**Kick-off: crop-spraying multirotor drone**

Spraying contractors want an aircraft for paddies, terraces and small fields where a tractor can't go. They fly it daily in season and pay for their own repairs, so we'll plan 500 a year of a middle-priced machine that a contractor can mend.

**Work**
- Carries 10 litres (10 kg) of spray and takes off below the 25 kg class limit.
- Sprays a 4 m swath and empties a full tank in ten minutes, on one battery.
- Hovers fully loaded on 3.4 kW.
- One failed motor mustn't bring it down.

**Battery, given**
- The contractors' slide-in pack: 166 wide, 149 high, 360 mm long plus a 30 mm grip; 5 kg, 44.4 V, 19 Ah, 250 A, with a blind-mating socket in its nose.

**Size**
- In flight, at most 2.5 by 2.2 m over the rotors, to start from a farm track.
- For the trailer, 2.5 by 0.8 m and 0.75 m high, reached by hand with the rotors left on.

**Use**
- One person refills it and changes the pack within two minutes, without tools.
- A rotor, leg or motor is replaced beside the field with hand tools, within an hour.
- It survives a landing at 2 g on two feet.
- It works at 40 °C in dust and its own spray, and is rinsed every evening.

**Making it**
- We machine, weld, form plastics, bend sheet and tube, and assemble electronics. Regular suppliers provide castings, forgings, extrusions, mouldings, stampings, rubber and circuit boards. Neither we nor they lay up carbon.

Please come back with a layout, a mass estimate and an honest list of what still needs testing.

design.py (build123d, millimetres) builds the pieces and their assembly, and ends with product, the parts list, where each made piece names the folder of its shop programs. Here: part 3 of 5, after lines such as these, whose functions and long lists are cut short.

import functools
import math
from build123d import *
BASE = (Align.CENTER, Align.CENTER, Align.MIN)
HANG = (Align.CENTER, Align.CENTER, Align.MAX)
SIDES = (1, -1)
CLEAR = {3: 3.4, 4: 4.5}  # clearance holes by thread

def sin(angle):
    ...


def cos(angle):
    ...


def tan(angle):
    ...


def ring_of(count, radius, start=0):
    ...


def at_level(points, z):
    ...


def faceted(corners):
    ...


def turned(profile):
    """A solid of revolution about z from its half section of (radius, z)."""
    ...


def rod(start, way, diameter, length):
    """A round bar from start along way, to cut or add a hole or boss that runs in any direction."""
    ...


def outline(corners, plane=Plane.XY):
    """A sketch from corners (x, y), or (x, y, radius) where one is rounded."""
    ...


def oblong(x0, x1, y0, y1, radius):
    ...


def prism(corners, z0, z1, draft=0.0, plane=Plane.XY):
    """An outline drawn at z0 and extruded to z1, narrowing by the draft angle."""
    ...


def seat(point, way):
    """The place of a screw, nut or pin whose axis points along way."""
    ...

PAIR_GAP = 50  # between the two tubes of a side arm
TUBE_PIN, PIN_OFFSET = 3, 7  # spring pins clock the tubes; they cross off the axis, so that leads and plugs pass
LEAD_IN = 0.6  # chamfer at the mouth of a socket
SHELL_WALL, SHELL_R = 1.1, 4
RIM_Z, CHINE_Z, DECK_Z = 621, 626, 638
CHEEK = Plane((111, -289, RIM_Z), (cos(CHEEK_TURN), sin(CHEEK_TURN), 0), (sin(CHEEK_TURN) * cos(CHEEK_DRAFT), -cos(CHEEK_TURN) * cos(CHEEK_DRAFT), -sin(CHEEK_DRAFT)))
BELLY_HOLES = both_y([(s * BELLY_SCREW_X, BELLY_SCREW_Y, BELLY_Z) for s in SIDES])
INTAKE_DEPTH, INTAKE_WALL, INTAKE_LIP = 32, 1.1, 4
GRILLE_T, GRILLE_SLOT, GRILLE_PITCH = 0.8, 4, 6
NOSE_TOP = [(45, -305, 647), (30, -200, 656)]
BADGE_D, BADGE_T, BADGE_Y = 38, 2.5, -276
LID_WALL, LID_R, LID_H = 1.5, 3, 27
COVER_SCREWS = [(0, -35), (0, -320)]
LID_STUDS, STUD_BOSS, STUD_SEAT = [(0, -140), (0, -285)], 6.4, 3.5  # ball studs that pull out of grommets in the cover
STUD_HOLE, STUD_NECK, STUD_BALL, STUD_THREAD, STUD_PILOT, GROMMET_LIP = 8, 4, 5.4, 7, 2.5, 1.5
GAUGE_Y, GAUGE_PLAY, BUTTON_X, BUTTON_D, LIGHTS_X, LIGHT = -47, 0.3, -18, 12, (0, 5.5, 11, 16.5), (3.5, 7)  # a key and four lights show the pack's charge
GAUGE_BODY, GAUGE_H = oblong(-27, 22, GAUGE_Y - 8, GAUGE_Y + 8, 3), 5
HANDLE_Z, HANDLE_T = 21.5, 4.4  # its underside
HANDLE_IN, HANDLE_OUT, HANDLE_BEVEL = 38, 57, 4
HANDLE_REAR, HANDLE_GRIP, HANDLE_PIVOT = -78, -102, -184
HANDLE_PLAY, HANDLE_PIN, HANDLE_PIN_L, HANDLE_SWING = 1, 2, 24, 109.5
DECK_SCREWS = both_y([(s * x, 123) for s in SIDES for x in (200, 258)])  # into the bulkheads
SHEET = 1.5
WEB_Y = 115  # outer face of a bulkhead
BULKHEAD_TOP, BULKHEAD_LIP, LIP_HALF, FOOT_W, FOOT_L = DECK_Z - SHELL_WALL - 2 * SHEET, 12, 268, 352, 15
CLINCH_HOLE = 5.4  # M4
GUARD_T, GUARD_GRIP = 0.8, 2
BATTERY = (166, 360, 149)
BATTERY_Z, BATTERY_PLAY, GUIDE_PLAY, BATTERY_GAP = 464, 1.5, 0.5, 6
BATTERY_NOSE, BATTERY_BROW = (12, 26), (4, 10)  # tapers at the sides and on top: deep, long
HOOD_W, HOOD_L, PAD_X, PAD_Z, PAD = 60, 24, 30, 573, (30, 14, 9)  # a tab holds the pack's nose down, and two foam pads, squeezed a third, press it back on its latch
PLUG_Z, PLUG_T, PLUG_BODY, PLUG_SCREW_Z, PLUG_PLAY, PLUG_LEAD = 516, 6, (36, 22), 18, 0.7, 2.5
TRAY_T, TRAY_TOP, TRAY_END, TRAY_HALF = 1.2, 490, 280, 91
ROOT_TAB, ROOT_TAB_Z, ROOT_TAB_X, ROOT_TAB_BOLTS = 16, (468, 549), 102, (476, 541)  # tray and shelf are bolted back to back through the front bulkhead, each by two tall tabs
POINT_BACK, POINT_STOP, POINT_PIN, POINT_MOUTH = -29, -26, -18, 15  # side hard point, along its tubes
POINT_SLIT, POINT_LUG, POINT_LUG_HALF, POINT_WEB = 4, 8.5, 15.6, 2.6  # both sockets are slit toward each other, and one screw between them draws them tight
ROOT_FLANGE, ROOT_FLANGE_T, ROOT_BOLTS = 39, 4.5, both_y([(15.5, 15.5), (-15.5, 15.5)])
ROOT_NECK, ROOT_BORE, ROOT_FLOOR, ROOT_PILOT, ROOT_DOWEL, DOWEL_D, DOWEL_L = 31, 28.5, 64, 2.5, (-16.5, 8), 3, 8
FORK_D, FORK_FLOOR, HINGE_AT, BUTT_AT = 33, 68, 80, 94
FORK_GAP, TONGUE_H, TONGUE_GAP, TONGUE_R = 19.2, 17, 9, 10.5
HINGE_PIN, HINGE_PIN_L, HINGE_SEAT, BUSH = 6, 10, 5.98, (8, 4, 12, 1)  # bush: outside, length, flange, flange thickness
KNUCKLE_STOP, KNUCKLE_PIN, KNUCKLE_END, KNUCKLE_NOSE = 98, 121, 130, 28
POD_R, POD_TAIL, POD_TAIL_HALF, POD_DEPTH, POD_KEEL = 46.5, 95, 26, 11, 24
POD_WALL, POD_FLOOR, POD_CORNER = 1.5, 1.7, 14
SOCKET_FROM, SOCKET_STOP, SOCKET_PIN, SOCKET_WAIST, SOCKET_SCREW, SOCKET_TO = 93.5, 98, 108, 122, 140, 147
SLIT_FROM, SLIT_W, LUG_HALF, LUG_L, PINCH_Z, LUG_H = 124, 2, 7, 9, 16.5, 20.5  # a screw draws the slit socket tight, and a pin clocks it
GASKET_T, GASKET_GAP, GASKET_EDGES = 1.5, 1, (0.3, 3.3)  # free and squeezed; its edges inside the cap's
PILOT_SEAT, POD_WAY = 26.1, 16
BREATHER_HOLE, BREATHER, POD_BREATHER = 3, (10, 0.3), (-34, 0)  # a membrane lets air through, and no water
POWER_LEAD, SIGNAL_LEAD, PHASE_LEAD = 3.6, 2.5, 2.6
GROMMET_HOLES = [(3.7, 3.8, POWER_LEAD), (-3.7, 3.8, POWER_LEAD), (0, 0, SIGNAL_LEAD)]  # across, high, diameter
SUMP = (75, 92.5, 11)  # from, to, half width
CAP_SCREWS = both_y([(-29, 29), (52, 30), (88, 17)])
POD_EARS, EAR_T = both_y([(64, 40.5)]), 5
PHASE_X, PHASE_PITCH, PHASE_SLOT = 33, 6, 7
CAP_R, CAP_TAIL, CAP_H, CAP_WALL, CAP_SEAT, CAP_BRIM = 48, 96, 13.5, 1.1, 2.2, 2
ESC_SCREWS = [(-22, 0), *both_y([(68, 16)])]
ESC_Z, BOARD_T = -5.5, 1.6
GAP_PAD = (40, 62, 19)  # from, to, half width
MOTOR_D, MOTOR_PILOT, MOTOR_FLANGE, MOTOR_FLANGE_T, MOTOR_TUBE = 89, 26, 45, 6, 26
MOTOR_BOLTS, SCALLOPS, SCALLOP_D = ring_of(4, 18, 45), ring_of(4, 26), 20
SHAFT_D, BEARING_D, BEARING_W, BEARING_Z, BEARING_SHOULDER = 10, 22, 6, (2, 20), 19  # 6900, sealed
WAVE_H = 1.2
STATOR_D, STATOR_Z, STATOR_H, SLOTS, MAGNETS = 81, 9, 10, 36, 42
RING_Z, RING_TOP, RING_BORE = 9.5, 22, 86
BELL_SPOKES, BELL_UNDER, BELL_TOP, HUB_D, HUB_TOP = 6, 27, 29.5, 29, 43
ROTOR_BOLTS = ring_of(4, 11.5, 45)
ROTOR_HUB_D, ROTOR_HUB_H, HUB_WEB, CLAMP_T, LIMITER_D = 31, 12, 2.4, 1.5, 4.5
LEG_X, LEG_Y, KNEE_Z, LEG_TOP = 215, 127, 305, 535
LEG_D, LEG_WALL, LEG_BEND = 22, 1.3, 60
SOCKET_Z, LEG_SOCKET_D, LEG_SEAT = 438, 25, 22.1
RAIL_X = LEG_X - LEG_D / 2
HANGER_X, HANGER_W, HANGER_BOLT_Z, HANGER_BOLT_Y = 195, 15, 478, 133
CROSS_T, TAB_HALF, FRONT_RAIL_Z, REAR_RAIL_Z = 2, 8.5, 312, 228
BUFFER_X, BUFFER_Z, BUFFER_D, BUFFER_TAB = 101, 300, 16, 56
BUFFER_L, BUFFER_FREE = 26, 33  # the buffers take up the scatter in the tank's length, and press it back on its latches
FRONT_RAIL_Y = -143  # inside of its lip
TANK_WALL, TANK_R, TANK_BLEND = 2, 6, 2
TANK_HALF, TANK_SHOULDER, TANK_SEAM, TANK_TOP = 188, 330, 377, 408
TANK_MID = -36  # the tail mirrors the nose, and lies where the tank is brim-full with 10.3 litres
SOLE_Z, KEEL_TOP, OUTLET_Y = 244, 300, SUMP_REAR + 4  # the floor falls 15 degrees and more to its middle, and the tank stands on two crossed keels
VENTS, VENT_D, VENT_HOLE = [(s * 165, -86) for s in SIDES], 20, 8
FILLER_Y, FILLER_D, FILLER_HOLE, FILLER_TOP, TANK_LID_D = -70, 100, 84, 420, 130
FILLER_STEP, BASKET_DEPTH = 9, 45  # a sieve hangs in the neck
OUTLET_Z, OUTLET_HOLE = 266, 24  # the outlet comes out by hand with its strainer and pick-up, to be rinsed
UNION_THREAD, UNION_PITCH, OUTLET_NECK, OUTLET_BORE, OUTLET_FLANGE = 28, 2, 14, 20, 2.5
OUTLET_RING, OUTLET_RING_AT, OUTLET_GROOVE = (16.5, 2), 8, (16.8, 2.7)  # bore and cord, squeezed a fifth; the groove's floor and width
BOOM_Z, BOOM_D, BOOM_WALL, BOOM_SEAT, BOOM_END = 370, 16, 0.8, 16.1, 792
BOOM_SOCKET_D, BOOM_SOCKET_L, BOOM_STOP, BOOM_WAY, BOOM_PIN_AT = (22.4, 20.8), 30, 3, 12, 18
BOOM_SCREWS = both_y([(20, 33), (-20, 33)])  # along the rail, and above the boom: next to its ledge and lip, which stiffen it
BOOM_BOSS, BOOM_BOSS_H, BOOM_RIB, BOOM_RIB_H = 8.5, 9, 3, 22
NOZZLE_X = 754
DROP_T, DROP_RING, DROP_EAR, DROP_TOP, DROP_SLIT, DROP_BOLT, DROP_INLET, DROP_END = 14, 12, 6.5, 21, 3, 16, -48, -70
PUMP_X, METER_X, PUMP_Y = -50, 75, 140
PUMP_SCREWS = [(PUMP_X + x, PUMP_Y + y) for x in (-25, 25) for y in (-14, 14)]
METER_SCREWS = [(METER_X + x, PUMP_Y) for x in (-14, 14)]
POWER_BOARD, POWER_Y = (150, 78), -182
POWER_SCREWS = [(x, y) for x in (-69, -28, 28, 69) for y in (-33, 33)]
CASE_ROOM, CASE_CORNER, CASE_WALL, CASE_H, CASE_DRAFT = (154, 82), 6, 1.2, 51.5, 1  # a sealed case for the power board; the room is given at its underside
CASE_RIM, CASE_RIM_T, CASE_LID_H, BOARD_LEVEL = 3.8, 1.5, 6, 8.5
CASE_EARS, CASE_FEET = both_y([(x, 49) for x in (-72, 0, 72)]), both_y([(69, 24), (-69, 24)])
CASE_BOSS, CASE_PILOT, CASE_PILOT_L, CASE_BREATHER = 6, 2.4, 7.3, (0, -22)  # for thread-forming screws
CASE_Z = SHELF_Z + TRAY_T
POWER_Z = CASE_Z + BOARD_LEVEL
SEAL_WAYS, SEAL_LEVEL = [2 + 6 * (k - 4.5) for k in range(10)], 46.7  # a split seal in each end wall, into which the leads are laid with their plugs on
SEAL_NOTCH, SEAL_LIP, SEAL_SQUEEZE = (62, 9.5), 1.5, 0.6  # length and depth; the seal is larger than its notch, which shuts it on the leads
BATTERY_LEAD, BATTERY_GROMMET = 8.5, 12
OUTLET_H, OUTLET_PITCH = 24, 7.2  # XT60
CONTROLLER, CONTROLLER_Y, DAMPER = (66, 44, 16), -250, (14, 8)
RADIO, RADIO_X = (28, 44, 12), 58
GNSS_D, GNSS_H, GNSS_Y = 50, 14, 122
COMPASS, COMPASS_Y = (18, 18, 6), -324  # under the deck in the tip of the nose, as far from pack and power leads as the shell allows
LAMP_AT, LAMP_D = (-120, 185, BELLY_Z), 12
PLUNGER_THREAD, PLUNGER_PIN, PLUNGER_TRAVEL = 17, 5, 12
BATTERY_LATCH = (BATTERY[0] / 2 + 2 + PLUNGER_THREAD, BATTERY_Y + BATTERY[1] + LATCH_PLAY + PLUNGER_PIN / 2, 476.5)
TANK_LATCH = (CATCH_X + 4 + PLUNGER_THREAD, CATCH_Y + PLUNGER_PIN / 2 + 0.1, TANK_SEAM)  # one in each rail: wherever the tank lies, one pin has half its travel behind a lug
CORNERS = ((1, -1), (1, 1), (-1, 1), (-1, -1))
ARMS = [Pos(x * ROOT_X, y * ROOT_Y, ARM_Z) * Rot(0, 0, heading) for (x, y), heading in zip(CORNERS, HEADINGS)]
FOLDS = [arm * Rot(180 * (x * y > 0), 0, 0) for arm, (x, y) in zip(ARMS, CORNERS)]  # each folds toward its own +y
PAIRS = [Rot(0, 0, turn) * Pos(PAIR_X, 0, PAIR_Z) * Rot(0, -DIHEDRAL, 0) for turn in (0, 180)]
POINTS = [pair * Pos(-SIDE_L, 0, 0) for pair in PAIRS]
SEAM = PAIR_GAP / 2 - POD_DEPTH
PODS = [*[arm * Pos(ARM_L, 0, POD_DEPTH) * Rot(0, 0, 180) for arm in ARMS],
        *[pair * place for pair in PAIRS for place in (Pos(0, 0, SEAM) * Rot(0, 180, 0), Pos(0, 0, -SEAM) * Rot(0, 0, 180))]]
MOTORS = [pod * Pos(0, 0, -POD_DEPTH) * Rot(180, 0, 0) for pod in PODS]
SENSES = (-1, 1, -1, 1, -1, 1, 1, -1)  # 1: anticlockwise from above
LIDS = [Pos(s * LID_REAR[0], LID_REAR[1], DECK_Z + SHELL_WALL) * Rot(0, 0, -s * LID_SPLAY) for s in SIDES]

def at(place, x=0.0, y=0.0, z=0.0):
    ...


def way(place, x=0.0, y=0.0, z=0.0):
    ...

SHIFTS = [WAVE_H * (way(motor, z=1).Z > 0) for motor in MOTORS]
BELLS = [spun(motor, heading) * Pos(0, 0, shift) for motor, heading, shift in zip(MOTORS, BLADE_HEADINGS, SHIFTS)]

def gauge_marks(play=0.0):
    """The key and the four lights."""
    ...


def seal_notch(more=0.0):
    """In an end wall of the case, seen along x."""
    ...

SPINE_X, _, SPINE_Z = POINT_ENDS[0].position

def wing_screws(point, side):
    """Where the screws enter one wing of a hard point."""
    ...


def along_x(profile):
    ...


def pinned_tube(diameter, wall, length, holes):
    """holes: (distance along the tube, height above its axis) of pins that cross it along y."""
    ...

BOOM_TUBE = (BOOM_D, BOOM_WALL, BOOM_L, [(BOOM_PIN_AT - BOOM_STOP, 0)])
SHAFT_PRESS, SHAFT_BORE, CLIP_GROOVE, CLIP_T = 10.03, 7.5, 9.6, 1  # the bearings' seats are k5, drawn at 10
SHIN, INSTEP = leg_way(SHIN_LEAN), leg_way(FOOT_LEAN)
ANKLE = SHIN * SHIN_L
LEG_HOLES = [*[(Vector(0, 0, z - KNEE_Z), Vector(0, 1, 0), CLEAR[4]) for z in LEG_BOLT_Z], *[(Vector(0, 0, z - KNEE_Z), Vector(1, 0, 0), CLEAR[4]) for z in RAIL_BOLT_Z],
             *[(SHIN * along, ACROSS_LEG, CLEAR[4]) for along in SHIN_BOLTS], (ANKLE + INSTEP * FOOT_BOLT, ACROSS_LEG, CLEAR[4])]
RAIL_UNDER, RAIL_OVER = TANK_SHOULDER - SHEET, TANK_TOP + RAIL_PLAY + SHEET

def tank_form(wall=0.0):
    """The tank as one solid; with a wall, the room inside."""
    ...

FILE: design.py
def make_tank():
    """In the coordinates of the aircraft. It takes 10 litres and hardly more; the floor falls from all sides to the pick-up in its middle."""
    outer, room = tank_form(), tank_form(TANK_WALL)
    with BuildPart() as tank:
        add(outer)
        add(room, mode=Mode.SUBTRACT)
        add([rod((0, FILLER_Y, TANK_TOP), (0, 0, -1), FILLER_HOLE, 5), rod((0, OUTLET_Y, OUTLET_Z), (0, -1, 0), OUTLET_HOLE, 5)], mode=Mode.SUBTRACT)
        with Locations(*at_level(VENTS, TANK_TOP)):
            Hole(VENT_HOLE / 2, 5)
    return tank.part


def boom_rib(y, z):
    """From the socket out to the boss for one screw."""
    along, reach = Vector(0, y, z).normalized(), math.hypot(y, z)
    across = along.cross(Vector(1, 0, 0))
    corners = [(0, 0), (0, reach), (BOOM_BOSS_H - 0.5, reach), (BOOM_BOSS_H - 0.5, reach - BOOM_BOSS / 2), (BOOM_RIB_H, BOOM_SOCKET_D[1] / 2 - 1), (BOOM_RIB_H, 0)]
    return faceted([tuple(Vector(x, 0, 0) + along * r + across * s * (BOOM_RIB / 2 - x * tan(1))) for x, r in corners for s in SIDES])


def make_boom_socket(machined=True):
    """A socket on four ribs, which take the boom's moment to the edges of the rail. It comes off with its boom."""
    (foot, mouth), bore = BOOM_SOCKET_D, BOOM_SEAT / 2
    barrel, ribs = along_x([(0, 0), (foot / 2, 0), (mouth / 2, BOOM_SOCKET_L), (0, BOOM_SOCKET_L)]), [boom_rib(y, z) for y, z in BOOM_SCREWS]
    cored = along_x([(0, BOOM_STOP + 0.5), (bore - 0.9, BOOM_STOP + 0.5), (bore - 0.3, BOOM_SOCKET_L), (0, BOOM_SOCKET_L)])
    bored = along_x([(0, 0), (BOOM_WAY / 2, 0), (BOOM_WAY / 2, BOOM_STOP), (bore, BOOM_STOP), (bore, BOOM_SOCKET_L - LEAD_IN), (bore + LEAD_IN, BOOM_SOCKET_L), (0, BOOM_SOCKET_L)])
    with BuildPart() as socket:
        add([barrel, *ribs])
        with Locations(*[seat((0, y, z), (1, 0, 0)) for y, z in BOOM_SCREWS]):
            Cone(BOOM_BOSS / 2, BOOM_BOSS / 2 - 0.3, BOOM_BOSS_H, align=BASE)
        add(bored if machined else cored, mode=Mode.SUBTRACT)
        if machined:
            add([rod((0, y, z), (1, 0, 0), 4, BOOM_RIB_H) for y, z in BOOM_SCREWS], mode=Mode.SUBTRACT)
            add(rod((BOOM_PIN_AT, -BOOM_D, 0), (0, 1, 0), TUBE_PIN, 2 * BOOM_D), mode=Mode.SUBTRACT)
    return socket.part


def make_boom():
    return pinned_tube(*BOOM_TUBE)


DROP_PORT, DROP_WAY, DROP_THREAD = 10, 5, 10  # M10x1 for the nozzle body, M6 for the inlet fitting


def drop_outline():
    """Seen along the boom: a ring with two ears, on a stem."""
    with BuildSketch() as plan:
        Circle(DROP_RING)
        Rectangle(2 * DROP_EAR, DROP_TOP, align=(Align.CENTER, Align.MIN))
        Rectangle(DROP_T, -DROP_END, align=(Align.CENTER, Align.MAX))
        fillet(plan.vertices().filter_by(lambda v: abs(math.hypot(v.X, v.Y) - DROP_RING) < 0.01 and abs(v.Y) > 1), 4.5)
        fillet(plan.vertices().group_by(Axis.Y)[-1], 2)
    return plan.sketch


def make_nozzle_drop():
    """z runs along the boom toward the aircraft, y upward."""
    plan = drop_outline()
    with BuildPart() as drop:
        extrude(plan, amount=DROP_T / 2, both=True)
        Hole(BOOM_D / 2)
        Box(DROP_SLIT, DROP_TOP, DROP_T, align=(Align.CENTER, Align.MIN, Align.CENTER), mode=Mode.SUBTRACT)
        add(rod((-DROP_T, DROP_BOLT, 0), (1, 0, 0), CLEAR[3], 2 * DROP_T), mode=Mode.SUBTRACT)
        add([rod((0, DROP_END, 0), (0, 1, 0), DROP_PORT, DROP_THREAD), rod((0, DROP_END, 0), (0, 1, 0), DROP_WAY, DROP_INLET - DROP_END + 5),
             rod((0, DROP_INLET, -1), (0, 0, 1), 6, DROP_T), rod((0, DROP_INLET, -DROP_WAY / 2), (0, 0, 1), DROP_WAY, DROP_T)], mode=Mode.SUBTRACT)
    return drop.part


# ================================================================ Bought parts
HEADS = {"ISO4762": {3: (5.5, 3, 2.5), 4: (7, 4, 3)}, "ISO7380": {3: (5.7, 1.65, 2), 4: (7.6, 2.2, 2.5)}, "TAPPING": {3: (5.7, 2.5, 2)}}  # head, height, key
NUTS = {3: (5.5, 4), 4: (7, 5), 10: (16, 5)}  # across flats, height


@functools.cache
def make_screw(standard, size, length):
    head, high, key = HEADS[standard][size]
    crown = [(head / 2, high - 0.3), (head / 2 - 0.3, high)] if standard == "ISO4762" else [(head / 2, 0.15 * high), (0.42 * head, 0.5 * high), (0.65 * key, high)]
    tip, point = (0.1, 0.8) if standard == "TAPPING" else (0.39, 0.12)
    blank = turned([(0, -length), (tip * size, -length), (size / 2, point * size - length), (size / 2, 0), (head / 2, 0), *crown, (0, high)])
    with BuildPart() as screw:
        add(blank)
        with BuildSketch(Plane.XY.offset(high)):
            RegularPolygon(key / 2, 6, major_radius=False)
        extrude(amount=-0.55 * high, mode=Mode.SUBTRACT)
    return screw.part


def hexagon(flats, high, bore):
    with BuildPart() as body:
        with BuildSketch():
            RegularPolygon(flats / 2, 6, major_radius=False)
            Circle(bore / 2, mode=Mode.SUBTRACT)
        extrude(amount=high)
    return body.part


@functools.cache
def make_lock_nut(size):
    flats, high = NUTS[size]
    body, collar = hexagon(flats, 0.64 * high, size), turned([(size / 2, 0.64 * high), (0.47 * flats, 0.64 * high), (0.4 * flats, high), (size / 2, high)])
    with BuildPart() as nut:
        add([body, collar])
    return nut.part


def make_thin_nut():
    return hexagon(*NUTS[10], 10)


def sleeve_of(outside, bore, z0, z1):
    return turned([(bore / 2, z0), (outside / 2, z0), (outside / 2, z1), (bore / 2, z1)])


def make_anchor_nut():
    return turned([(2, 0), (8, 0), (8, -1), (3.5, -1), (3.5, -6), (2, -6)])


def make_clinch_nut():
    return turned([(2, -0.9), (CLINCH_HOLE / 2, -0.9), (CLINCH_HOLE / 2, 0), (3.95, 0), (3.95, 2), (2, 2)])

def make_lid_stud():
    """z = 0 bears on the lid's boss."""
    neck, ball, low = STUD_NECK / 2, STUD_BALL / 2, -STUD_SEAT - SHELL_WALL - GROMMET_LIP
    return turned([(0, low - 4.5), (ball / 2, low - 4.5), (ball, low - 2), (ball, low - 1), (neck, low), (neck, GROMMET_LIP - STUD_SEAT), (STUD_BOSS / 2, GROMMET_LIP - STUD_SEAT), (STUD_BOSS / 2, 0), (1.5, 0), (1.5, STUD_THREAD), (0, STUD_THREAD)])


def make_lid_grommet():
    """z = 0 lies on the cover."""
    bore, groove, low = STUD_NECK / 2, STUD_HOLE / 2, -SHELL_WALL - GROMMET_LIP
    return turned([(bore, low), (groove, low), (groove + 0.8, -SHELL_WALL), (groove, -SHELL_WALL), (groove, 0), (groove + 2, 0), (groove + 2, GROMMET_LIP), (bore, GROMMET_LIP)])


def make_limiter():
    """Takes a rotor screw's preload, so that the hub doesn't creep from under it."""
    return sleeve_of(LIMITER_D + 0.05, 3.2, 0, ROTOR_HUB_H)


def make_pair_spacer():
    half = SEAM + POD_DEPTH - EAR_T
    return sleeve_of(8, 4, -half, half)


@functools.cache
def make_spring_pin(diameter, length):
    r, half, wall = diameter / 2, length / 2, diameter / 5
    tube = turned([(r - wall, -half), (r - wall / 2, -half), (r, wall - half), (r, half - wall), (r - wall / 2, half), (r - wall, half)])
    with BuildPart() as pin:
        add(tube)
        Box(0.12 * diameter, diameter, length, align=(Align.CENTER, Align.MIN, Align.CENTER), mode=Mode.SUBTRACT)
    return pin.part


def make_dowel(diameter, length):
    r, lead = diameter / 2, diameter / 10
    return turned([(0, 0), (r - lead, 0), (r, lead), (r, length - lead), (r - lead, length), (0, length)])


def make_hinge_bush():
    outside, length, rim, thick = BUSH
    return turned([(HINGE_PIN / 2 + 0.05, thick - length), (outside / 2, thick - length), (outside / 2, 0), (rim / 2, 0), (rim / 2, thick), (HINGE_PIN / 2 + 0.05, thick)])


def make_o_ring(bore, cord):
    with BuildPart() as ring:
        Torus((bore + cord) / 2, cord / 2)
    return ring.part


def make_bearing_inner():
    return sleeve_of(13.8, SHAFT_D, 0, BEARING_W)


def make_bearing_outer():
    r, top = BEARING_D / 2, BEARING_W
    return turned([(6.95, 0.3), (9.1, 0.3), (9.1, 0), (r, 0), (r, top), (9.1, top), (9.1, top - 0.3), (6.95, top - 0.3)])


def make_circlip():
    with BuildPart() as clip:
        with BuildSketch():
            with Locations((0, 0.35)):
                Circle(CLIP_GROOVE / 2 + 1.45)
            Rectangle(8.4, 7.6, align=(Align.CENTER, Align.MAX))
            Circle(CLIP_GROOVE / 2, mode=Mode.SUBTRACT)
            Rectangle(2.4, 9, align=(Align.CENTER, Align.MAX), mode=Mode.SUBTRACT)
            with Locations((-2.7, -6), (2.7, -6)):
                Circle(0.75, mode=Mode.SUBTRACT)
        extrude(amount=CLIP_T)
    return clip.part


def make_wave_washer():
    wave = (WAVE_H - 0.3) / 2
    edges = [Edge.make_spline([(r * cos(a), r * sin(a), wave + wave * cos(3 * a)) for a in range(0, 360, 10)], periodic=True) for r in (8.9, 10.8)]
    with BuildPart() as washer:
        extrude(Face.make_surface_from_curves(*edges), amount=0.3, dir=(0, 0, 1))
    return washer.part


COIL_FROM, COIL_TO, COIL_W, COIL_OVER = 29, 38.5, 4.6, 5


def make_stator_core():
    """Laminations on a spoked hub."""  # the teeth are drawn as part of the winding
    with BuildPart() as core:
        with BuildSketch(Plane.XY.offset(STATOR_Z)):
            Circle(COIL_FROM)
            Circle(COIL_FROM - 3.5, mode=Mode.SUBTRACT)
            Circle(MOTOR_TUBE / 2 + 2.5)
            with PolarLocations((MOTOR_TUBE / 2 + COIL_FROM) / 2, 6):
                Rectangle(12, 2.5)
            Circle(MOTOR_TUBE / 2 + 0.02, mode=Mode.SUBTRACT)
        extrude(amount=STATOR_H)
    return core.part


def make_winding():
    with BuildPart() as winding:
        with BuildSketch(Plane.YZ.offset(COIL_FROM + 0.5)):
            with Locations((0, STATOR_Z + STATOR_H / 2)):
                SlotOverall(STATOR_H + 2 * COIL_OVER, COIL_W, rotation=90)
        coil = extrude(amount=COIL_TO - COIL_FROM, mode=Mode.PRIVATE)
        add(sleeve_of(STATOR_D, 2 * COIL_FROM, STATOR_Z, STATOR_Z + STATOR_H))
        with PolarLocations(0, SLOTS):
            add(coil)
    return winding.part


def make_magnet_ring():
    steel = sleeve_of(MOTOR_D, RING_BORE, RING_Z, RING_TOP)
    with BuildPart() as ring:
        add(steel)
        with BuildSketch(Plane.XY.offset(RING_Z - 3)):
            with PolarLocations(STATOR_D / 2 + 1.6, MAGNETS):
                Rectangle(2.3, 3.8)
        extrude(amount=STATOR_H + 3)
    return ring.part


def block(width, depth, high, radius):
    return prism(oblong(-width / 2, width / 2, -depth / 2, depth / 2, radius), 0, high)


def make_gap_pad():
    return block(GAP_PAD[1] - GAP_PAD[0], 2 * GAP_PAD[2], ESC_Z + POD_DEPTH - POD_FLOOR, 1)


PLUG_NOSE, PLUG_TAIL = 12, 10


def plug_section(play):
    width, high = PLUG_BODY
    return oblong(-width / 2 - play, width / 2 + play, -high / 2 - play, high / 2 + play, 4 + play)


def make_battery():
    """Its origin is the middle of its lower front edge. The tapered nose finds the guides, and pushes the latch aside."""
    (width, length, high), (deep, long), (drop, brow) = BATTERY, BATTERY_NOSE, BATTERY_BROW
    case = prism(oblong(-width / 2, width / 2, 0, high, 6), -length, 0, plane=Plane.XZ)
    grip = prism([(-55, length - 1), (55, length - 1), (45, length + 30, 10), (-45, length + 30, 10)], 85, 103)
    hand = prism([(-43, length), (43, length), (37, length + 21, 6), (-37, length + 21, 6)], 85, 103)
    face = Plane((0, 0, PLUG_Z - BATTERY_Z), (-1, 0, 0), (0, 1, 0))
    socket = [prism(plug_section(PLUG_PLAY), 0, PLUG_NOSE, plane=face), prism(plug_section(PLUG_PLAY + PLUG_LEAD), 0, PLUG_LEAD, 45, face)]
    with BuildPart() as battery:
        add([case, grip])
        for s in SIDES:
            split(bisect_by=Plane((s * width / 2, long, 0), z_dir=(s * long, -deep, 0)), keep=Keep.BOTTOM)
        split(bisect_by=Plane((0, brow, high), z_dir=(0, -drop, brow)), keep=Keep.BOTTOM)
        add([hand, *socket], mode=Mode.SUBTRACT)
        add(rod((50, length, 125), (0, 1, 0), 14, 2))  # switch
    return battery.part


def make_battery_plug():
    """z points into the battery; z = 0 lies on the bulkhead's front face."""
    plate, body = prism(oblong(-22, 22, -PLUG_SCREW_Z - 5, PLUG_SCREW_Z + 5, 4), -PLUG_T, 0), prism(plug_section(0), -PLUG_TAIL, SHEET + BATTERY_GAP + PLUG_NOSE)
    with BuildPart() as plug:
        add([plate, body])
        chamfer(plug.edges().group_by(Axis.Z)[-1], PLUG_LEAD)
        with Locations(*[(0, s * PLUG_SCREW_Z) for s in SIDES]):
            Hole(1.5)
    return plug.part


def make_battery_pad():
    """As the pack squeezes it."""
    return block(*PAD[:2], BATTERY_GAP + 0.4, 2)


def make_motor_plug():
    """XT60; two cut corners key it."""
    return prism([(-4.1, -7.8), (4.1, -7.8), (4.1, 5), (1.6, 7.8), (-1.6, 7.8), (-4.1, 5)], 0, OUTLET_H)


def make_flight_controller():
    return block(*CONTROLLER, 4)


def make_damper():
    return block(DAMPER[0], DAMPER[0], DAMPER[1], 1)


def make_radio():
    return block(*RADIO, 3)


def make_satellite_receiver():
    return turned([(0, 0), (GNSS_D / 2, 0), (GNSS_D / 2, GNSS_H - 4), (GNSS_D / 2 - 6, GNSS_H), (0, GNSS_H)])


def make_compass():
    return block(*COMPASS, 2)


def make_gauge():
    """Sticks under a lid's top, through which its key and lights show; in the lid's coordinates."""
    under = LID_H - LID_WALL
    body, marks = prism(GAUGE_BODY, under - GAUGE_H, under), gauge_marks(GAUGE_PLAY)
    with BuildPart() as gauge:
        add(body)
        extrude(marks, amount=LID_WALL)
    return gauge.part


def make_breather():
    diameter, thick = BREATHER
    return turned([(0, 0), (diameter / 2, 0), (diameter / 2, thick), (0, thick)])


def make_battery_grommet():
    """z = 0 is the underside of the case."""
    bore, groove = BATTERY_LEAD / 2, BATTERY_GROMMET / 2 + 0.15
    return turned([(bore, -1.5), (groove + 0.6, -1.5), (groove + 0.8, 0), (groove, 0), (groove, CASE_WALL), (groove + 2, CASE_WALL), (groove + 2, CASE_WALL + 1.5), (bore, CASE_WALL + 1.5)])


def make_lead_seal():
    """Slides down into the notch of the case's right wall, with a lip on either side of it."""  # the slits through which the leads are laid in are left out
    wall = CASE_ROOM[0] / 2 + (CASE_H - SEAL_NOTCH[1]) * tan(CASE_DRAFT)
    core, inner, outer = [prism(seal_notch(more), wall + x0, wall + x1, plane=Plane.YZ) for more, x0, x1 in ((SEAL_SQUEEZE, -SEAL_LIP, CASE_RIM), (SEAL_LIP, -SEAL_LIP, -0.2), (SEAL_LIP, CASE_WALL + 0.3, CASE_RIM))]
    with BuildPart() as seal:
        add(outer)
        split(bisect_by=Plane.XY.offset(CASE_H - CASE_RIM_T), keep=Keep.BOTTOM)
        add([core, inner])
        add([rod((wall - SEAL_LIP, y, SEAL_LEVEL), (1, 0, 0), POWER_LEAD, 2 * CASE_RIM) for y in SEAL_WAYS], mode=Mode.SUBTRACT)
    return seal.part


def make_lamp():
    return turned([(0, -7), (6, -6), (9, -2), (9, 0), (LAMP_D / 2, 0), (LAMP_D / 2, 16), (0, 16)])


def make_plunger_body():
    thread, head = sleeve_of(10, PLUNGER_PIN + 0.06, -PLUNGER_THREAD, 0), hexagon(13, 6, PLUNGER_PIN + 0.06)
    with BuildPart() as body:
        add([thread, head])
    return body.part


def make_plunger_pin():
    r, tip = PLUNGER_PIN / 2, -PLUNGER_THREAD - PLUNGER_TRAVEL
    return turned([(0, tip), (r - 0.4, tip), (r, tip + 0.4), (r, 6.3), (6.5, 6.3), (6.5, 12), (10.5, 18), (10.5, 21), (6, 26.3), (0, 26.3)])


def make_grommet():
    """Grips an arm's three leads where they enter the pod; x = 0 is under its flange."""
    length, r = SOCKET_STOP - SUMP[1], POD_WAY / 2 + 0.15
    body = along_x([(0, -length), (r - 0.5, -length), (r, 1 - length), (r, 0), (r + 1.5, 0), (r + 1.5, 1), (0, 1)])
    with BuildPart() as grommet:
        add(body)
        add([rod((-length, y, z), (1, 0, 0), diameter, length + 1) for y, z, diameter in GROMMET_HOLES], mode=Mode.SUBTRACT)
    return grommet.part


def make_phase_grommet():
    """Seals the motor's three leads in the pod's floor; z = 0 is under its flange."""
    with BuildPart() as grommet:
        for width, high in ((PHASE_SLOT + 0.3, -POD_FLOOR - 1), (PHASE_SLOT + 3, 1)):
            with BuildSketch():
                SlotCenterToCenter(2 * PHASE_PITCH, width, rotation=90)
                with GridLocations(0, PHASE_PITCH, 1, 3):
                    Circle(PHASE_LEAD / 2, mode=Mode.SUBTRACT)
            extrude(amount=high)
    return grommet.part


def make_edge_guard(window):
    """Lines a bulkhead's window, through which leads pass."""
    edge = outline(window).wire()
    band, sheet = Face(edge.offset_2d(GUARD_GRIP), [edge.offset_2d(-GUARD_T)]), Face(edge.offset_2d(2 * GUARD_GRIP), [edge])
    with BuildPart() as guard:
        extrude(band, amount=SHEET / 2 + GUARD_T, both=True)
        extrude(sheet, amount=SHEET / 2, both=True, mode=Mode.SUBTRACT)
    return guard.part


def make_buffer():
    """As the tank squeezes it."""
    r, long = BUFFER_D / 2, BUFFER_L + 0.4
    return turned([(2, 0), (r, 0), (r, long - 2), (r - 2, long), (0, long), (0, 6), (2, 6)])


def make_filler_neck():
    """Its flange lies on the tank, and its spigot centres it in the hole; z = 0 is the rim."""
    neck, spigot, seat_z = FILLER_D / 2, FILLER_HOLE / 2 - 0.3, TANK_TOP - FILLER_TOP
    return turned([(neck - 4.5, 0), (neck - 4.5, -FILLER_STEP), (spigot - 2, -FILLER_STEP), (spigot - 2, seat_z - 3), (spigot, seat_z - 3), (spigot, seat_z), (neck + 8, seat_z), (neck + 8, seat_z + 1.5), (neck, seat_z + 1.5), (neck, 0)])


def make_filler_basket():
    """z = 0 lies on the step in the neck."""  # the mesh in its four windows is left out
    rim, top, foot = FILLER_D / 2 - 5, FILLER_HOLE / 2 - 3, FILLER_HOLE / 2 - 7
    cup = turned([(0, -BASKET_DEPTH), (foot, -BASKET_DEPTH), (top, 0), (rim, 0), (rim, 1.2), (top - 1, 1.2), (foot - 1, 1 - BASKET_DEPTH), (0, 1 - BASKET_DEPTH)])
    with BuildPart() as basket:
        add(cup)
        with Locations(Pos(0, 0, -BASKET_DEPTH / 2), Pos(0, 0, -BASKET_DEPTH / 2) * Rot(0, 0, 90)):
            Box(FILLER_D, 44, BASKET_DEPTH - 12, mode=Mode.SUBTRACT)
    return basket.part


def make_tank_lid():
    r, neck, low = TANK_LID_D / 2, FILLER_D / 2, TANK_TOP + 2 - FILLER_TOP
    return turned([(0, 0), (neck, 0), (neck, low), (r, low), (r, -3), (r - 8, 2), (0, 3)])


def make_tank_vent():
    r, spigot = VENT_D / 2, VENT_HOLE / 2 - 0.2
    return turned([(0, -3), (spigot, -3), (spigot, 0), (r, 0), (r, 2), (r - 3, 2), (r - 3, 5), (r - 1, 5), (r - 1, 11), (r - 3, 13), (0, 13)])


OUTLET_TIP, HOSE_WAY, STRAINER_D, STRAINER_L = 46, 5.5, 17, 26
PICK_UP = Vector(0, SOLE_Z + TANK_WALL + 5 - OUTLET_Z, STRAINER_L - OUTLET_Y + TANK_MID)  # from the strainer's end to the middle of the floor


def make_outlet_neck():
    """Its flange lies on the tank; z points out of it."""
    bore, spigot, neck = OUTLET_BORE / 2, OUTLET_HOLE / 2 - 0.2, UNION_THREAD / 2
    return turned([(bore, -3), (spigot, -3), (spigot, 0), (neck + 3, 0), (neck + 3, 2), (neck, 2), (neck, OUTLET_NECK), (bore + 0.8, OUTLET_NECK), (bore, OUTLET_NECK - 1.5)])


def make_outlet_nut():
    """A ribbed union nut, turned by hand."""
    neck, shoulder = UNION_THREAD / 2, OUTLET_NECK + OUTLET_FLANGE
    ring = turned([(neck, 3), (neck + 2.5, 3), (neck + 2.5, shoulder + 2.5), (OUTLET_BORE / 2, shoulder + 2.5), (OUTLET_BORE / 2, shoulder), (neck, shoulder)])
    with BuildPart() as nut:
        add(ring)
        add([rod((x, y, 3), (0, 0, 1), 4, shoulder - 0.5) for x, y in ring_of(6, neck + 2.5)])
    return nut.part


def make_tank_outlet():
    """z points out of the tank, y upward; the strainer and its pick-up hose lie inside."""
    strainer, spigot, flange_top = STRAINER_D / 2, OUTLET_BORE / 2 - 0.1, OUTLET_NECK + OUTLET_FLANGE
    floor, (inner, outer) = OUTLET_GROOVE[0] / 2, [OUTLET_RING_AT - s * OUTLET_GROOVE[1] / 2 for s in SIDES]
    body = turned([(0, -STRAINER_L), (strainer, -STRAINER_L), (strainer, 2), (spigot, 4), (spigot, inner), (floor, inner), (floor, outer), (spigot, outer), (spigot, OUTLET_NECK), (spigot + 3, OUTLET_NECK),
                   (spigot + 3, flange_top), (9, flange_top), (9, 32), (6, 32), (4, 35), (4, OUTLET_TIP), (0, OUTLET_TIP)])
    start = Vector(0, 0, -STRAINER_L) - PICK_UP.normalized() * 3
    with BuildPart() as outlet:
        add([body, rod(start, PICK_UP, 8, PICK_UP.length + 3)])
        add([rod(start, PICK_UP, HOSE_WAY, PICK_UP.length + 3), rod((0, 0, OUTLET_TIP), (0, 0, -1), HOSE_WAY + 1, OUTLET_TIP + STRAINER_L - 2)], mode=Mode.SUBTRACT)
    return outlet.part


PUMP_AXIS, PUMP_INLET, PUMP_OUTLET, PUMP_TAIL = -26, (42, 42, -34), 72, -45


def make_pump():
    """Hangs under its foot, whose top is z = 0."""
    head = prism(oblong(-22, 22, PUMP_AXIS - 23, PUMP_AXIS + 23, 9), 30, 56, plane=Plane.YZ)
    with BuildPart() as pump:
        Box(62, 38, 7, align=HANG)
        add([rod((PUMP_TAIL, 0, PUMP_AXIS), (1, 0, 0), 40, 76), head, rod(PUMP_INLET, (0, -1, 0), 8, 22), rod((PUMP_OUTLET, 0, PUMP_AXIS), (-1, 0, 0), 8, 20)])
        add([rod((56, y, PUMP_AXIS + z), (1, 0, 0), 5, 2) for y, z in ring_of(4, 23, 45)])
        add([rod((x - PUMP_X, y - PUMP_Y, 0), (0, 0, -1), 4, 7) for x, y in PUMP_SCREWS], mode=Mode.SUBTRACT)
    return pump.part


METER_INLET, METER_END = -34, 19


def make_flowmeter():
    case = prism(oblong(-METER_END, METER_END, -13, 13, 4), -38, 0)
    with BuildPart() as meter:
        add([case, rod((METER_INLET, 0, PUMP_AXIS), (1, 0, 0), 8, 16)])
        add([rod((METER_END, 0, PUMP_AXIS), (-1, 0, 0), 10, 9), *[rod((x - METER_X, 0, 0), (0, 0, -1), 4, 8) for x, _ in METER_SCREWS]], mode=Mode.SUBTRACT)
        add(rod((METER_INLET, 0, PUMP_AXIS), (1, 0, 0), HOSE_WAY, METER_END - METER_INLET), mode=Mode.SUBTRACT)
    return meter.part


TEE_PORTS, TEE_REACH = (9, 22), 20


def make_tee():
    """Screws into the flowmeter along -x; two hose ports, and a bleed screw at its end."""
    with BuildPart() as tee:
        add([rod((-7, 0, 0), (1, 0, 0), 10, 7), rod((0, 0, 0), (1, 0, 0), 15, 31), rod((31, 0, 0), (1, 0, 0), 6, 4), rod((35, 0, 0), (1, 0, 0), 14, 6)])
        add([rod((x, 0, 0), (0, -1, 0), 11, TEE_REACH) for x in TEE_PORTS])
        add([rod((-7, 0, 0), (1, 0, 0), HOSE_WAY, 34), *[rod((x, 0, 0), (0, -1, 0), 6, TEE_REACH) for x in TEE_PORTS]], mode=Mode.SUBTRACT)
    return tee.part


FITTING_H, NOZZLE_CAP = 19, -32


def make_hose_fitting():
    barrel = turned([(1.5, -5), (3, -5), (3, 0), (5.9, 0), (5.9, 15.9), (5.3, 16.5), (4, 16.5), (4, 17.6), (5, 17.6), (5, FITTING_H), (3.1, FITTING_H), (3.1, 2), (1.5, 2)])
    flats = hexagon(12, 4, 8)
    with BuildPart() as fitting:
        add([barrel, flats])
    return fitting.part


def make_nozzle_body():
    """With its diaphragm check valve toward +x."""
    stem = turned([(2, 7), (5, 7), (5, 0), (8, 0), (8, NOZZLE_CAP), (2, NOZZLE_CAP)])
    valve = along_x([(0, -12), (7, -12), (8, -8), (8, 16), (11, 20), (11, 24), (14, 25), (14, 34), (10, 35), (10, 41), (0, 42)])
    with BuildPart() as body:
        add(stem)
        with Locations((0, 0, -12)):
            add(valve)
        Hole(2)
    return body.part


def make_nozzle_tip():
    cap = turned([(0.6, 0), (11, 0), (14, -3), (14, -15), (11, -22), (7, -24), (5.5, -30), (0.6, -30)])
    with BuildPart() as tip:
        add(cap)
        with Locations((0, 0, -10)):
            Box(3, 36, 12)
        Hole(0.6)
    return tip.part


def make_boom_plug():
    return turned([(0, 3), (BOOM_D / 2, 3), (BOOM_D / 2 + 0.5, 2), (BOOM_D / 2 + 0.5, 0), (BOOM_D / 2 - BOOM_WALL + 0.2, 0), (BOOM_D / 2 - BOOM_WALL + 0.2, -8), (BOOM_D / 2 - BOOM_WALL - 0.3, -10), (5.5, -10), (5.5, 0), (0, 0)])


# ================================================================ Where the copies stand
UP, AFT = Vector(0, 0, 1), Vector(0, 1, 0)
HALVES = [Rot(0, 0, 0), Rot(0, 0, 180)]  # right and left, or front and rear
BULKHEADS = [half * Location(Plane((0, SHEET - WEB_Y, 0), (1, 0, 0), -AFT)) for half in HALVES]
GUARDS = [bulkhead * Pos(0, 0, SHEET / 2) * Rot(0, turn, 0) for bulkhead in BULKHEADS for turn in (0, 180)]
INSIDE_CHEEK = CHEEK.offset(-SHELL_WALL)
CHEEKS = [Location(Plane(*[Vector(s * v.X, v.Y, v.Z) for v in (INSIDE_CHEEK.origin, INSIDE_CHEEK.x_dir * s, INSIDE_CHEEK.z_dir)])) for s in SIDES]
GRILLES = [CHEEKS[0] * Pos(0, 0, -INTAKE_DEPTH - GRILLE_T), CHEEKS[1] * Pos(0, 0, -INTAKE_DEPTH) * Rot(0, 180, 0)]
NOSE_SLOPE = (NOSE_TOP[1][2] - NOSE_TOP[0][2]) / (NOSE_TOP[1][1] - NOSE_TOP[0][1])
BADGE = seat((0, BADGE_Y, NOSE_TOP[0][2] + NOSE_SLOPE * (BADGE_Y - NOSE_TOP[0][1])), (0, -NOSE_SLOPE, 1))
HANDLES = [lid * Pos(0, HANDLE_PIVOT, HANDLE_Z + HANDLE_T / 2) for lid in LIDS]
KNEES = [Pos(x * LEG_X, y * LEG_Y, KNEE_Z) * Rot(0, 0, 180 * (y > 0)) for x, y in CORNERS]
BOOMS = [half * Pos(RAIL_X, 0, BOOM_Z) for half in HALVES]
DROPS = [half * Location(Plane((NOZZLE_X, 0, BOOM_Z), (0, -1, 0), (-1, 0, 0))) for half in HALVES]
NOZZLES = [half * Pos(NOZZLE_X, 0, BOOM_Z + DROP_END) * Rot(0, 0, 180) for half in HALVES]
PUMP, METER = Pos(PUMP_X, PUMP_Y, REAR_RAIL_Z), Pos(METER_X, PUMP_Y, REAR_RAIL_Z)
TEE = METER * Pos(METER_END, 0, PUMP_AXIS)
PLUG = Location(Plane((0, -WEB_Y, PLUG_Z), (-1, 0, 0), AFT))
PADS = [PLUG * Pos(s * PAD_X, PAD_Z - PLUG_Z, SHEET) for s in SIDES]
OUTLET = Location(Plane((0, OUTLET_Y, OUTLET_Z), (-1, 0, 0), AFT))
CASE, POWER = Pos(0, POWER_Y, CASE_Z), Pos(0, POWER_Y, POWER_Z)
LEAD_SEALS = [CASE, CASE * Pos(0, SEAL_WAYS[0] + SEAL_WAYS[-1]) * HALVES[1]]
BRAIN = Pos(0, CONTROLLER_Y, CASE_Z + DAMPER[1])
COMPASS_AT = Pos(0, COMPASS_Y, DECK_Z - SHELL_WALL - COMPASS[2])
LATCHES = {name: seat((s * x, y, z), (s, 0, 0)) for name, s, (x, y, z) in (("battery latch", 1, BATTERY_LATCH), ("tank latch 1", 1, TANK_LATCH), ("tank latch 2", -1, TANK_LATCH))}


def of_leg(corner, vector):
    """A direction or offset of the front right leg, at another corner."""
    return Vector(corner[0] * vector.X, -corner[1] * vector.Y, vector.Z)


def leg_bolts(holes, head, nut):
    """Bolt and nut places for holes of all four legs; head and nut are their distances from the leg's axis along the hole."""
    lines = [(knee.position + of_leg(corner, centre), of_leg(corner, across)) for corner, knee in zip(CORNERS, KNEES) for centre, across, _ in holes]
    return [seat(p + a * head, a * head) for p, a in lines], [seat(p + a * nut, a * nut) for p, a in lines]


def through(points, head_way, grip):
    """Bolt and nut places: the heads bear at the points, and the nuts a grip further on."""
    return [seat(p, head_way) for p in points], [seat(Vector(p) - Vector(head_way) * grip, -Vector(head_way)) for p in points]


def both(*pairs):
    return [place for pair in pairs for place in pair[0]], [place for pair in pairs for place in pair[1]]


FEET = [Location(Plane(knee.position + of_leg(c, ANKLE), of_leg(c, INSTEP), of_leg(c, INSTEP).cross(UP))) for c, knee in zip(CORNERS, KNEES)]
LEG_BOLTS = leg_bolts(LEG_HOLES[:2], LEG_Y - WEB_Y + SHEET, -LEG_SOCKET_D / 2)
RAIL_BOLTS = leg_bolts(LEG_HOLES[2:4], -LEG_D / 2 - SHEET, LEG_D / 2)
CROSS_BOLTS = leg_bolts(LEG_HOLES[4:6], LEG_D / 2 + CROSS_T, -LEG_D / 2)
FOOT_BOLTS = leg_bolts(LEG_HOLES[6:], LEG_D / 2, -LEG_D / 2)
HANGER_BOLTS = both(*[through([(x * HANGER_X, y * (WEB_Y + SHEET), HANGER_BOLT_Z)], AFT * y, 2 * SHEET) for x, y in CORNERS])
TOE_BOLTS = through([(x * HANGER_X, y * HANGER_BOLT_Y, RAIL_OVER + SHEET) for x, y in CORNERS], UP, 2 * SHEET)
BELLY_BOLTS = through(BELLY_HOLES, -UP, SHELL_WALL + SHEET)
TAB_BOLTS = through([(s * ROOT_TAB_X, SHEET + TRAY_T - WEB_Y, z) for s in SIDES for z in ROOT_TAB_BOLTS], AFT, SHEET + 2 * TRAY_T)
DROP_BOLTS = both(*[through([at(drop, DROP_EAR, DROP_BOLT)], way(drop, 1), 2 * DROP_EAR) for drop in DROPS])
# All screws, bolts and nuts are stainless. Screws go into aluminium with medium thread locker, which keeps the two metals apart and is not drawn
SCREWS = {  # name: standard, thread, length, places
    "Cap screw": ("ISO4762", 3, 8, [pod * Pos(x, y, CAP_SEAT) for pod in PODS for x, y in CAP_SCREWS]),
    "Controller screw": ("ISO7380", 3, 6, [pod * Pos(x, y, ESC_Z + BOARD_T) for pod in PODS for x, y in ESC_SCREWS]),
    "Motor screw": ("ISO7380", 4, 8, [pod * Pos(x, y, POD_FLOOR - POD_DEPTH) for pod in PODS for x, y in MOTOR_BOLTS]),
    "Rotor screw": ("ISO4762", 3, 20, [bell * Pos(x, y, HUB_TOP + ROTOR_HUB_H + CLAMP_T) for bell in BELLS for x, y in ROTOR_BOLTS]),
    "Pair screw": ("ISO4762", 4, 12, [pod * Pos(x, y, -POD_DEPTH) * Rot(180, 0, 0) for pod in PODS[4:] for x, y in POD_EARS]),
    "Pinch screw": ("ISO4762", 4, 14, [pod * seat((SOCKET_SCREW, LUG_HALF, -POD_DEPTH - PINCH_Z), AFT) for pod in PODS]),
    "Root screw": ("ISO4762", 4, 12, [seat(at(arm, ROOT_FLANGE_T, u, v), way(arm, 1)) for arm in ARMS for u, v in ROOT_BOLTS]),
    "Wing screw": ("ISO7380", 4, 8, [seat(screw + way(point, y=s * SHEET), way(point, y=s)) for point in POINTS for s in SIDES for screw in wing_screws(point, s)]),
    "Plug screw": ("ISO7380", 3, 6, [PLUG * Pos(0, s * PLUG_SCREW_Z, SHEET) for s in SIDES]),
    "Deck screw": ("ISO7380", 4, 6, [Pos(x, y, DECK_Z) for x, y in DECK_SCREWS]),
    "Cover screw": ("ISO7380", 4, 8, [lid * Pos(x, y) for lid in LIDS for x, y in COVER_SCREWS]),
    "Board screw": ("TAPPING", 3, 8, [POWER * Pos(x, y, BOARD_T) for x, y in POWER_SCREWS]),
    "Case screw": ("TAPPING", 3, 8, [CASE * Pos(x, y, CASE_H + GASKET_GAP + CASE_RIM_T) for x, y in CASE_EARS]),
    "Shelf screw": ("TAPPING", 3, 8, [CASE * seat((x, y, -TRAY_T), -UP) for x, y in CASE_FEET]),
    "Point screw": ("ISO4762", 4, 30, [point * seat((SPINE_X, POINT_LUG_HALF, 0), AFT) for point in POINTS]),
    "Boom screw": ("ISO7380", 4, 10, [seat(at(boom, -SHEET, y, z), way(boom, -1)) for boom in BOOMS for y, z in BOOM_SCREWS]),
    "Buffer screw": ("ISO7380", 4, 6, [seat((s * BUFFER_X, FRONT_RAIL_Y - CROSS_T, BUFFER_Z), -AFT) for s in SIDES]),
    "Pump screw": ("ISO7380", 4, 8, [Pos(x, y, REAR_RAIL_Z + CROSS_T) for x, y in PUMP_SCREWS + METER_SCREWS]),
}
# Bolts have lock nuts. Those that cross a tube are tightened only 0.8 N m beyond the nut's own drag, so that it keeps its shape.
BOLTS = {  # name: standard, thread, length, (bolt places, nut places)
    "Leg": ("ISO7380", 4, 35, LEG_BOLTS),
    "Rail": ("ISO7380", 4, 30, RAIL_BOLTS),
    "Cross": ("ISO4762", 4, 30, CROSS_BOLTS),
    "Foot": ("ISO7380", 4, 30, FOOT_BOLTS),
    "Hanger": ("ISO7380", 4, 10, both(HANGER_BOLTS, TOE_BOLTS)),
    "Belly": ("ISO7380", 4, 10, BELLY_BOLTS),
    "Bulkhead": ("ISO7380", 4, 10, TAB_BOLTS),
    "Drop": ("ISO4762", 3, 20, DROP_BOLTS),
}
BEARINGS = [motor * Pos(0, 0, z + shift) for motor, shift in zip(MOTORS, SHIFTS) for z in BEARING_Z]
WAVE_WASHERS = [motor * Pos(0, 0, BEARING_Z[1] if shift else BEARING_Z[0] + BEARING_W) for motor, shift in zip(MOTORS, SHIFTS)]
ACROSS = Rot(90, 0, 0)  # lays a pin along y
KNUCKLE_PINS = [arm * Pos(KNUCKLE_PIN, 0, -PIN_OFFSET) * ACROSS for arm in ARMS]
TUBE_PINS = [*[pod * Pos(SOCKET_PIN, 0, -POD_DEPTH - PIN_OFFSET) * ACROSS for pod in PODS], *[point * Pos(POINT_PIN, 0, s * (PAIR_GAP / 2 - PIN_OFFSET)) * ACROSS for point in POINTS for s in SIDES]]
HINGE_PINS = [fold * Rot(turn, 0, 0) * Pos(HINGE_AT, 0, TONGUE_H / 2 + BUSH[3] - BUSH[1] + 0.1) for fold in FOLDS for turn in (0, 180)]
DOWELS = [fold * seat((-DOWEL_L / 2, *ROOT_DOWEL), (1, 0, 0)) for fold in FOLDS]
CLINCH_NUTS = [seat((x, y, BULKHEAD_TOP + SHEET), -UP) for x, y in DECK_SCREWS]
STUDS = [lid * Pos(x, y) for lid in LIDS for x, y in LID_STUDS]
HANDLE_PINS = [handle * Pos(s * (HANDLE_OUT - HANDLE_PIN_L / 2), 0, 0) * Rot(0, 90 * s, 0) for handle in HANDLES for s in SIDES]
BOOM_PINS = [boom * Pos(BOOM_PIN_AT, 0, 0) * ACROSS for boom in BOOMS]

LATCH_WALLS = [(BATTERY_LATCH[0] - TRAY_HALF, TRAY_T), *2 * [(TANK_LATCH[0] - RAIL_X + SHEET, SHEET)]]  # from a plunger's head to the inside of its sheet, and the sheet's thickness
LATCH_NUTS = [latch * place for latch, (inside, wall) in zip(LATCHES.values(), LATCH_WALLS) for place in (Pos(0, 0, wall - inside), seat((0, 0, -inside), -UP))]
BREATHERS = [*[pod * Pos(*POD_BREATHER, POD_FLOOR - POD_DEPTH) for pod in PODS], CASE * Pos(*CASE_BREATHER, CASE_WALL)]


def copies(piece, places):
    return [piece.moved(place) for place in places]


def screws(name):
    return copies(make_screw(*SCREWS[name][:3]), SCREWS[name][3])


def bolts(name):
    return copies(make_screw(*BOLTS[name][:3]), BOLTS[name][3][0])


def nuts(name):
    return copies(make_lock_nut(BOLTS[name][1]), BOLTS[name][3][1])


# ================================================================ Bodies, joins and order of assembly
def named(piece, index, each=1):
    """The copies of a piece that belong to the unit of that index, counted from 0."""
    return [f"{piece}-{index * each + k + 1}" for k in range(each)]


def one(piece, index):
    return named(piece, index)[0]


def rotor_name(k):
    return one("Anticlockwise rotor" if SENSES[k] > 0 else "Clockwise rotor", SENSES[:k].count(SENSES[k]))


def leg_name(k):
    return one("Leg B" if k % 2 else "Leg A", k // 2)


def turning(k):
    return [one(piece, k) for piece in ("Bell", "Magnet ring", "Motor shaft", "Circlip", "Rotor clamp")] + named("Bearing inner ring", k, 2) + named("Rotor screw", k, 4) + named("Limiter", k, 4) + [rotor_name(k)]


def pod_parts(k):
    return ([one(piece, k) for piece in ("Pod housing", "Pod cap", "Pod gasket", "Speed controller", "Gap pad", "Grommet", "Phase grommet", "Breather", "Motor seal", "Motor base", "Stator core", "Winding", "Wave washer", "Pinch screw", "Tube pin")]
            + named("Bearing outer ring", k, 2) + named("Cap screw", k, 6) + named("Controller screw", k, 3) + named("Motor screw", k, 4))


def pod_body_name(k):
    return f"arm {k + 1}" if k < 4 else "frame"


def listed(vector):
    return [round(v, 5) for v in vector]


def put(names, direction=None, travel=40):
    step = {"put": [names] if isinstance(names, str) else names}
    return step if direction is None else {**step, "from": listed(direction), "travel": travel}


def drive_in(piece, places, indices, travel=30):
    """Steps for screws, nuts or pins, each along its own axis; those that point the same way share a step."""
    ways = {}
    for k in indices:
        ways.setdefault(tuple(listed(way(places[k], z=1))), []).append(one(piece, k))
    return [put(names, direction, travel) for direction, names in ways.items()]


def screw_up(name, index=0, each=None, travel=None):
    _, _, length, places = SCREWS[name]
    each = each or len(places)
    return drive_in(name, places, range(index * each, (index + 1) * each), travel or length + 2)


def bolt_up(name, indices=None):
    _, _, length, (heads, ends) = BOLTS[name]
    indices = indices or range(len(heads))
    return drive_in(f"{name} bolt", heads, indices, length + 1) + drive_in(f"{name} nut", ends, indices, 8)


def pod_steps(k):
    """Each bearing is pressed on by its inner ring, with the shaft's head on the anvil, so that no force crosses its balls."""
    out, back = way(MOTORS[k], z=1), way(MOTORS[k], z=-1)
    lower, upper = zip(named("Bearing inner ring", k, 2), named("Bearing outer ring", k, 2))
    return {"group": f"pod {k + 1}", "steps": [
        put(one("Pod housing", k)), put(one("Grommet", k), way(PODS[k], 1), 60), put(one("Phase grommet", k), back), put(one("Breather", k), back), put(one("Motor seal", k), out),
        {"group": f"motor {k + 1}", "steps": [
            put(one("Motor base", k)), put(one("Wave washer", k), out if SHIFTS[k] else back), put([one("Stator core", k), one("Winding", k)], out),
            {"group": f"bell {k + 1}", "steps": [put(one("Bell", k)), put(one("Motor shaft", k), out, 50), put(list(upper), back), put(one("Magnet ring", k), back)]},
            put(f"@bell {k + 1}", out), put(list(lower), back), put(one("Circlip", k), back)]},
        put(f"@motor {k + 1}", out), *screw_up("Motor screw", k, 4), put(one("Gap pad", k), back), put(one("Speed controller", k), back), *screw_up("Controller screw", k, 3),
        {"group": f"cap {k + 1}", "steps": [put(one("Pod cap", k)), put(one("Pod gasket", k), out)]}, put(f"@cap {k + 1}", back), *screw_up("Cap screw", k, 6)]}


def pod_lock_steps(k):
    return [*drive_in("Tube pin", TUBE_PINS, [k], 32), *screw_up("Pinch screw", k, 1)]


def corner_arm_steps(k):
    out, up = way(FOLDS[k], 1), way(FOLDS[k], z=1)
    bushes = named("Hinge bush", k, 2)
    return [{"group": f"arm {k + 1}", "steps": [put(one("Knuckle", k)), put(bushes[0], up), put(bushes[1], -up), put(one("Corner tube", k), out), *drive_in("Knuckle pin", KNUCKLE_PINS, [k])]},
            put(one("Lock ring", k), out, 50), put(f"@arm {k + 1}", out), *drive_in("Hinge pin", HINGE_PINS, (2 * k, 2 * k + 1), 12), put(one("Lock sleeve", k), out, 390),
            pod_steps(k), put(f"@pod {k + 1}", out, 50), *pod_lock_steps(k)]


def side_arm_steps(side):
    out, up, top, bottom = way(PAIRS[side], 1), way(PAIRS[side], z=1), 4 + 2 * side, 5 + 2 * side
    return [put(named("Side tube", side, 2), out, 50), *drive_in("Tube pin", TUBE_PINS, (8 + 2 * side, 9 + 2 * side), 32), *screw_up("Point screw", side, 1),
            {"group": f"pair {side + 1}", "steps": [pod_steps(bottom), put(f"@pod {bottom + 1}"), put(named("Pair spacer", side, 2), up), *screw_up("Pair screw", bottom - 4, 2),
                                                    pod_steps(top), put(f"@pod {top + 1}", up), *screw_up("Pair screw", top - 4, 2)]},
            put(f"@pair {side + 1}", out, 50), *pod_lock_steps(top), *pod_lock_steps(bottom)]


def boom_steps(side):
    out = way(BOOMS[side], 1)
    return [put(one("Boom socket", side), out), *screw_up("Boom screw", side, 4, 60), put(one("Boom", side), out), put(one("Boom pin", side), AFT, 22),
            {"group": f"nozzle {side + 1}", "steps": [put(one("Nozzle drop", side)), put([one("Nozzle body", side), one("Nozzle tip", side)], -UP), put(one("Hose fitting", side), -out)]},
            put(f"@nozzle {side + 1}", out, 60), *bolt_up("Drop", [side]), put(one("Boom plug", side), out)]


def lid_steps(side):
    return [{"group": f"lid {side + 1}", "steps": [put(one("Lid", side)), put(named("Lid stud", side, 2), -UP, 10), put(one("Gauge", side), -UP), put(one("Handle", side), UP),
                                                   *drive_in("Handle pin", HANDLE_PINS, (2 * side, 2 * side + 1), HANDLE_PIN_L + 1)]},
            put(f"@lid {side + 1}", UP)]


def bulkhead_steps(name, side):
    return {"group": name.lower(), "steps": [put(f"{name}-1"), put([one("Clinch nut", k) for k, (_, y) in enumerate(DECK_SCREWS) if y * side > 0], -UP, 5)]}


def power_steps():
    return {"group": "power", "steps": [
        put("Power case-1"), put("Breather-9", UP, 60), put(named("Battery grommet", 0, 2), UP, 60),
        {"group": "board", "steps": [put("Power board-1"), put(named("Motor plug", 0, 8), UP)]}, put("@board", UP, 60), *screw_up("Board screw"), put(named("Lead seal", 0, 2), UP, 15),
        {"group": "case lid", "steps": [put("Case lid-1"), put("Case gasket-1", -UP)]}, put("@case lid", UP), *screw_up("Case screw")]}


def tank_steps():
    return {"group": "tank", "steps": [
        put("Tank-1"), put("Outlet neck-1", AFT), {"group": "outlet", "steps": [put("Tank outlet-1"), put("Outlet ring-1", AFT, 45)]},
        {"put": ["@outlet"], "path": [[0, STRAINER_L + OUTLET_NECK + 1, 0], listed(way(OUTLET, *-PICK_UP))]}, put("Outlet nut-1", AFT, 50),
        put(named("Tank vent", 0, 2), UP), put("Filler neck-1", UP), put("Filler basket-1", UP, 60), put("Tank lid-1", UP)]}


def latch_steps(k):
    out, (outer, inner) = way(list(LATCHES.values())[k], z=1), named("Latch nut", k, 2)
    return [put(inner, -out, 10), put(outer, out, 10), put([one("Plunger body", k), one("Plunger pin", k)], out, 40)]
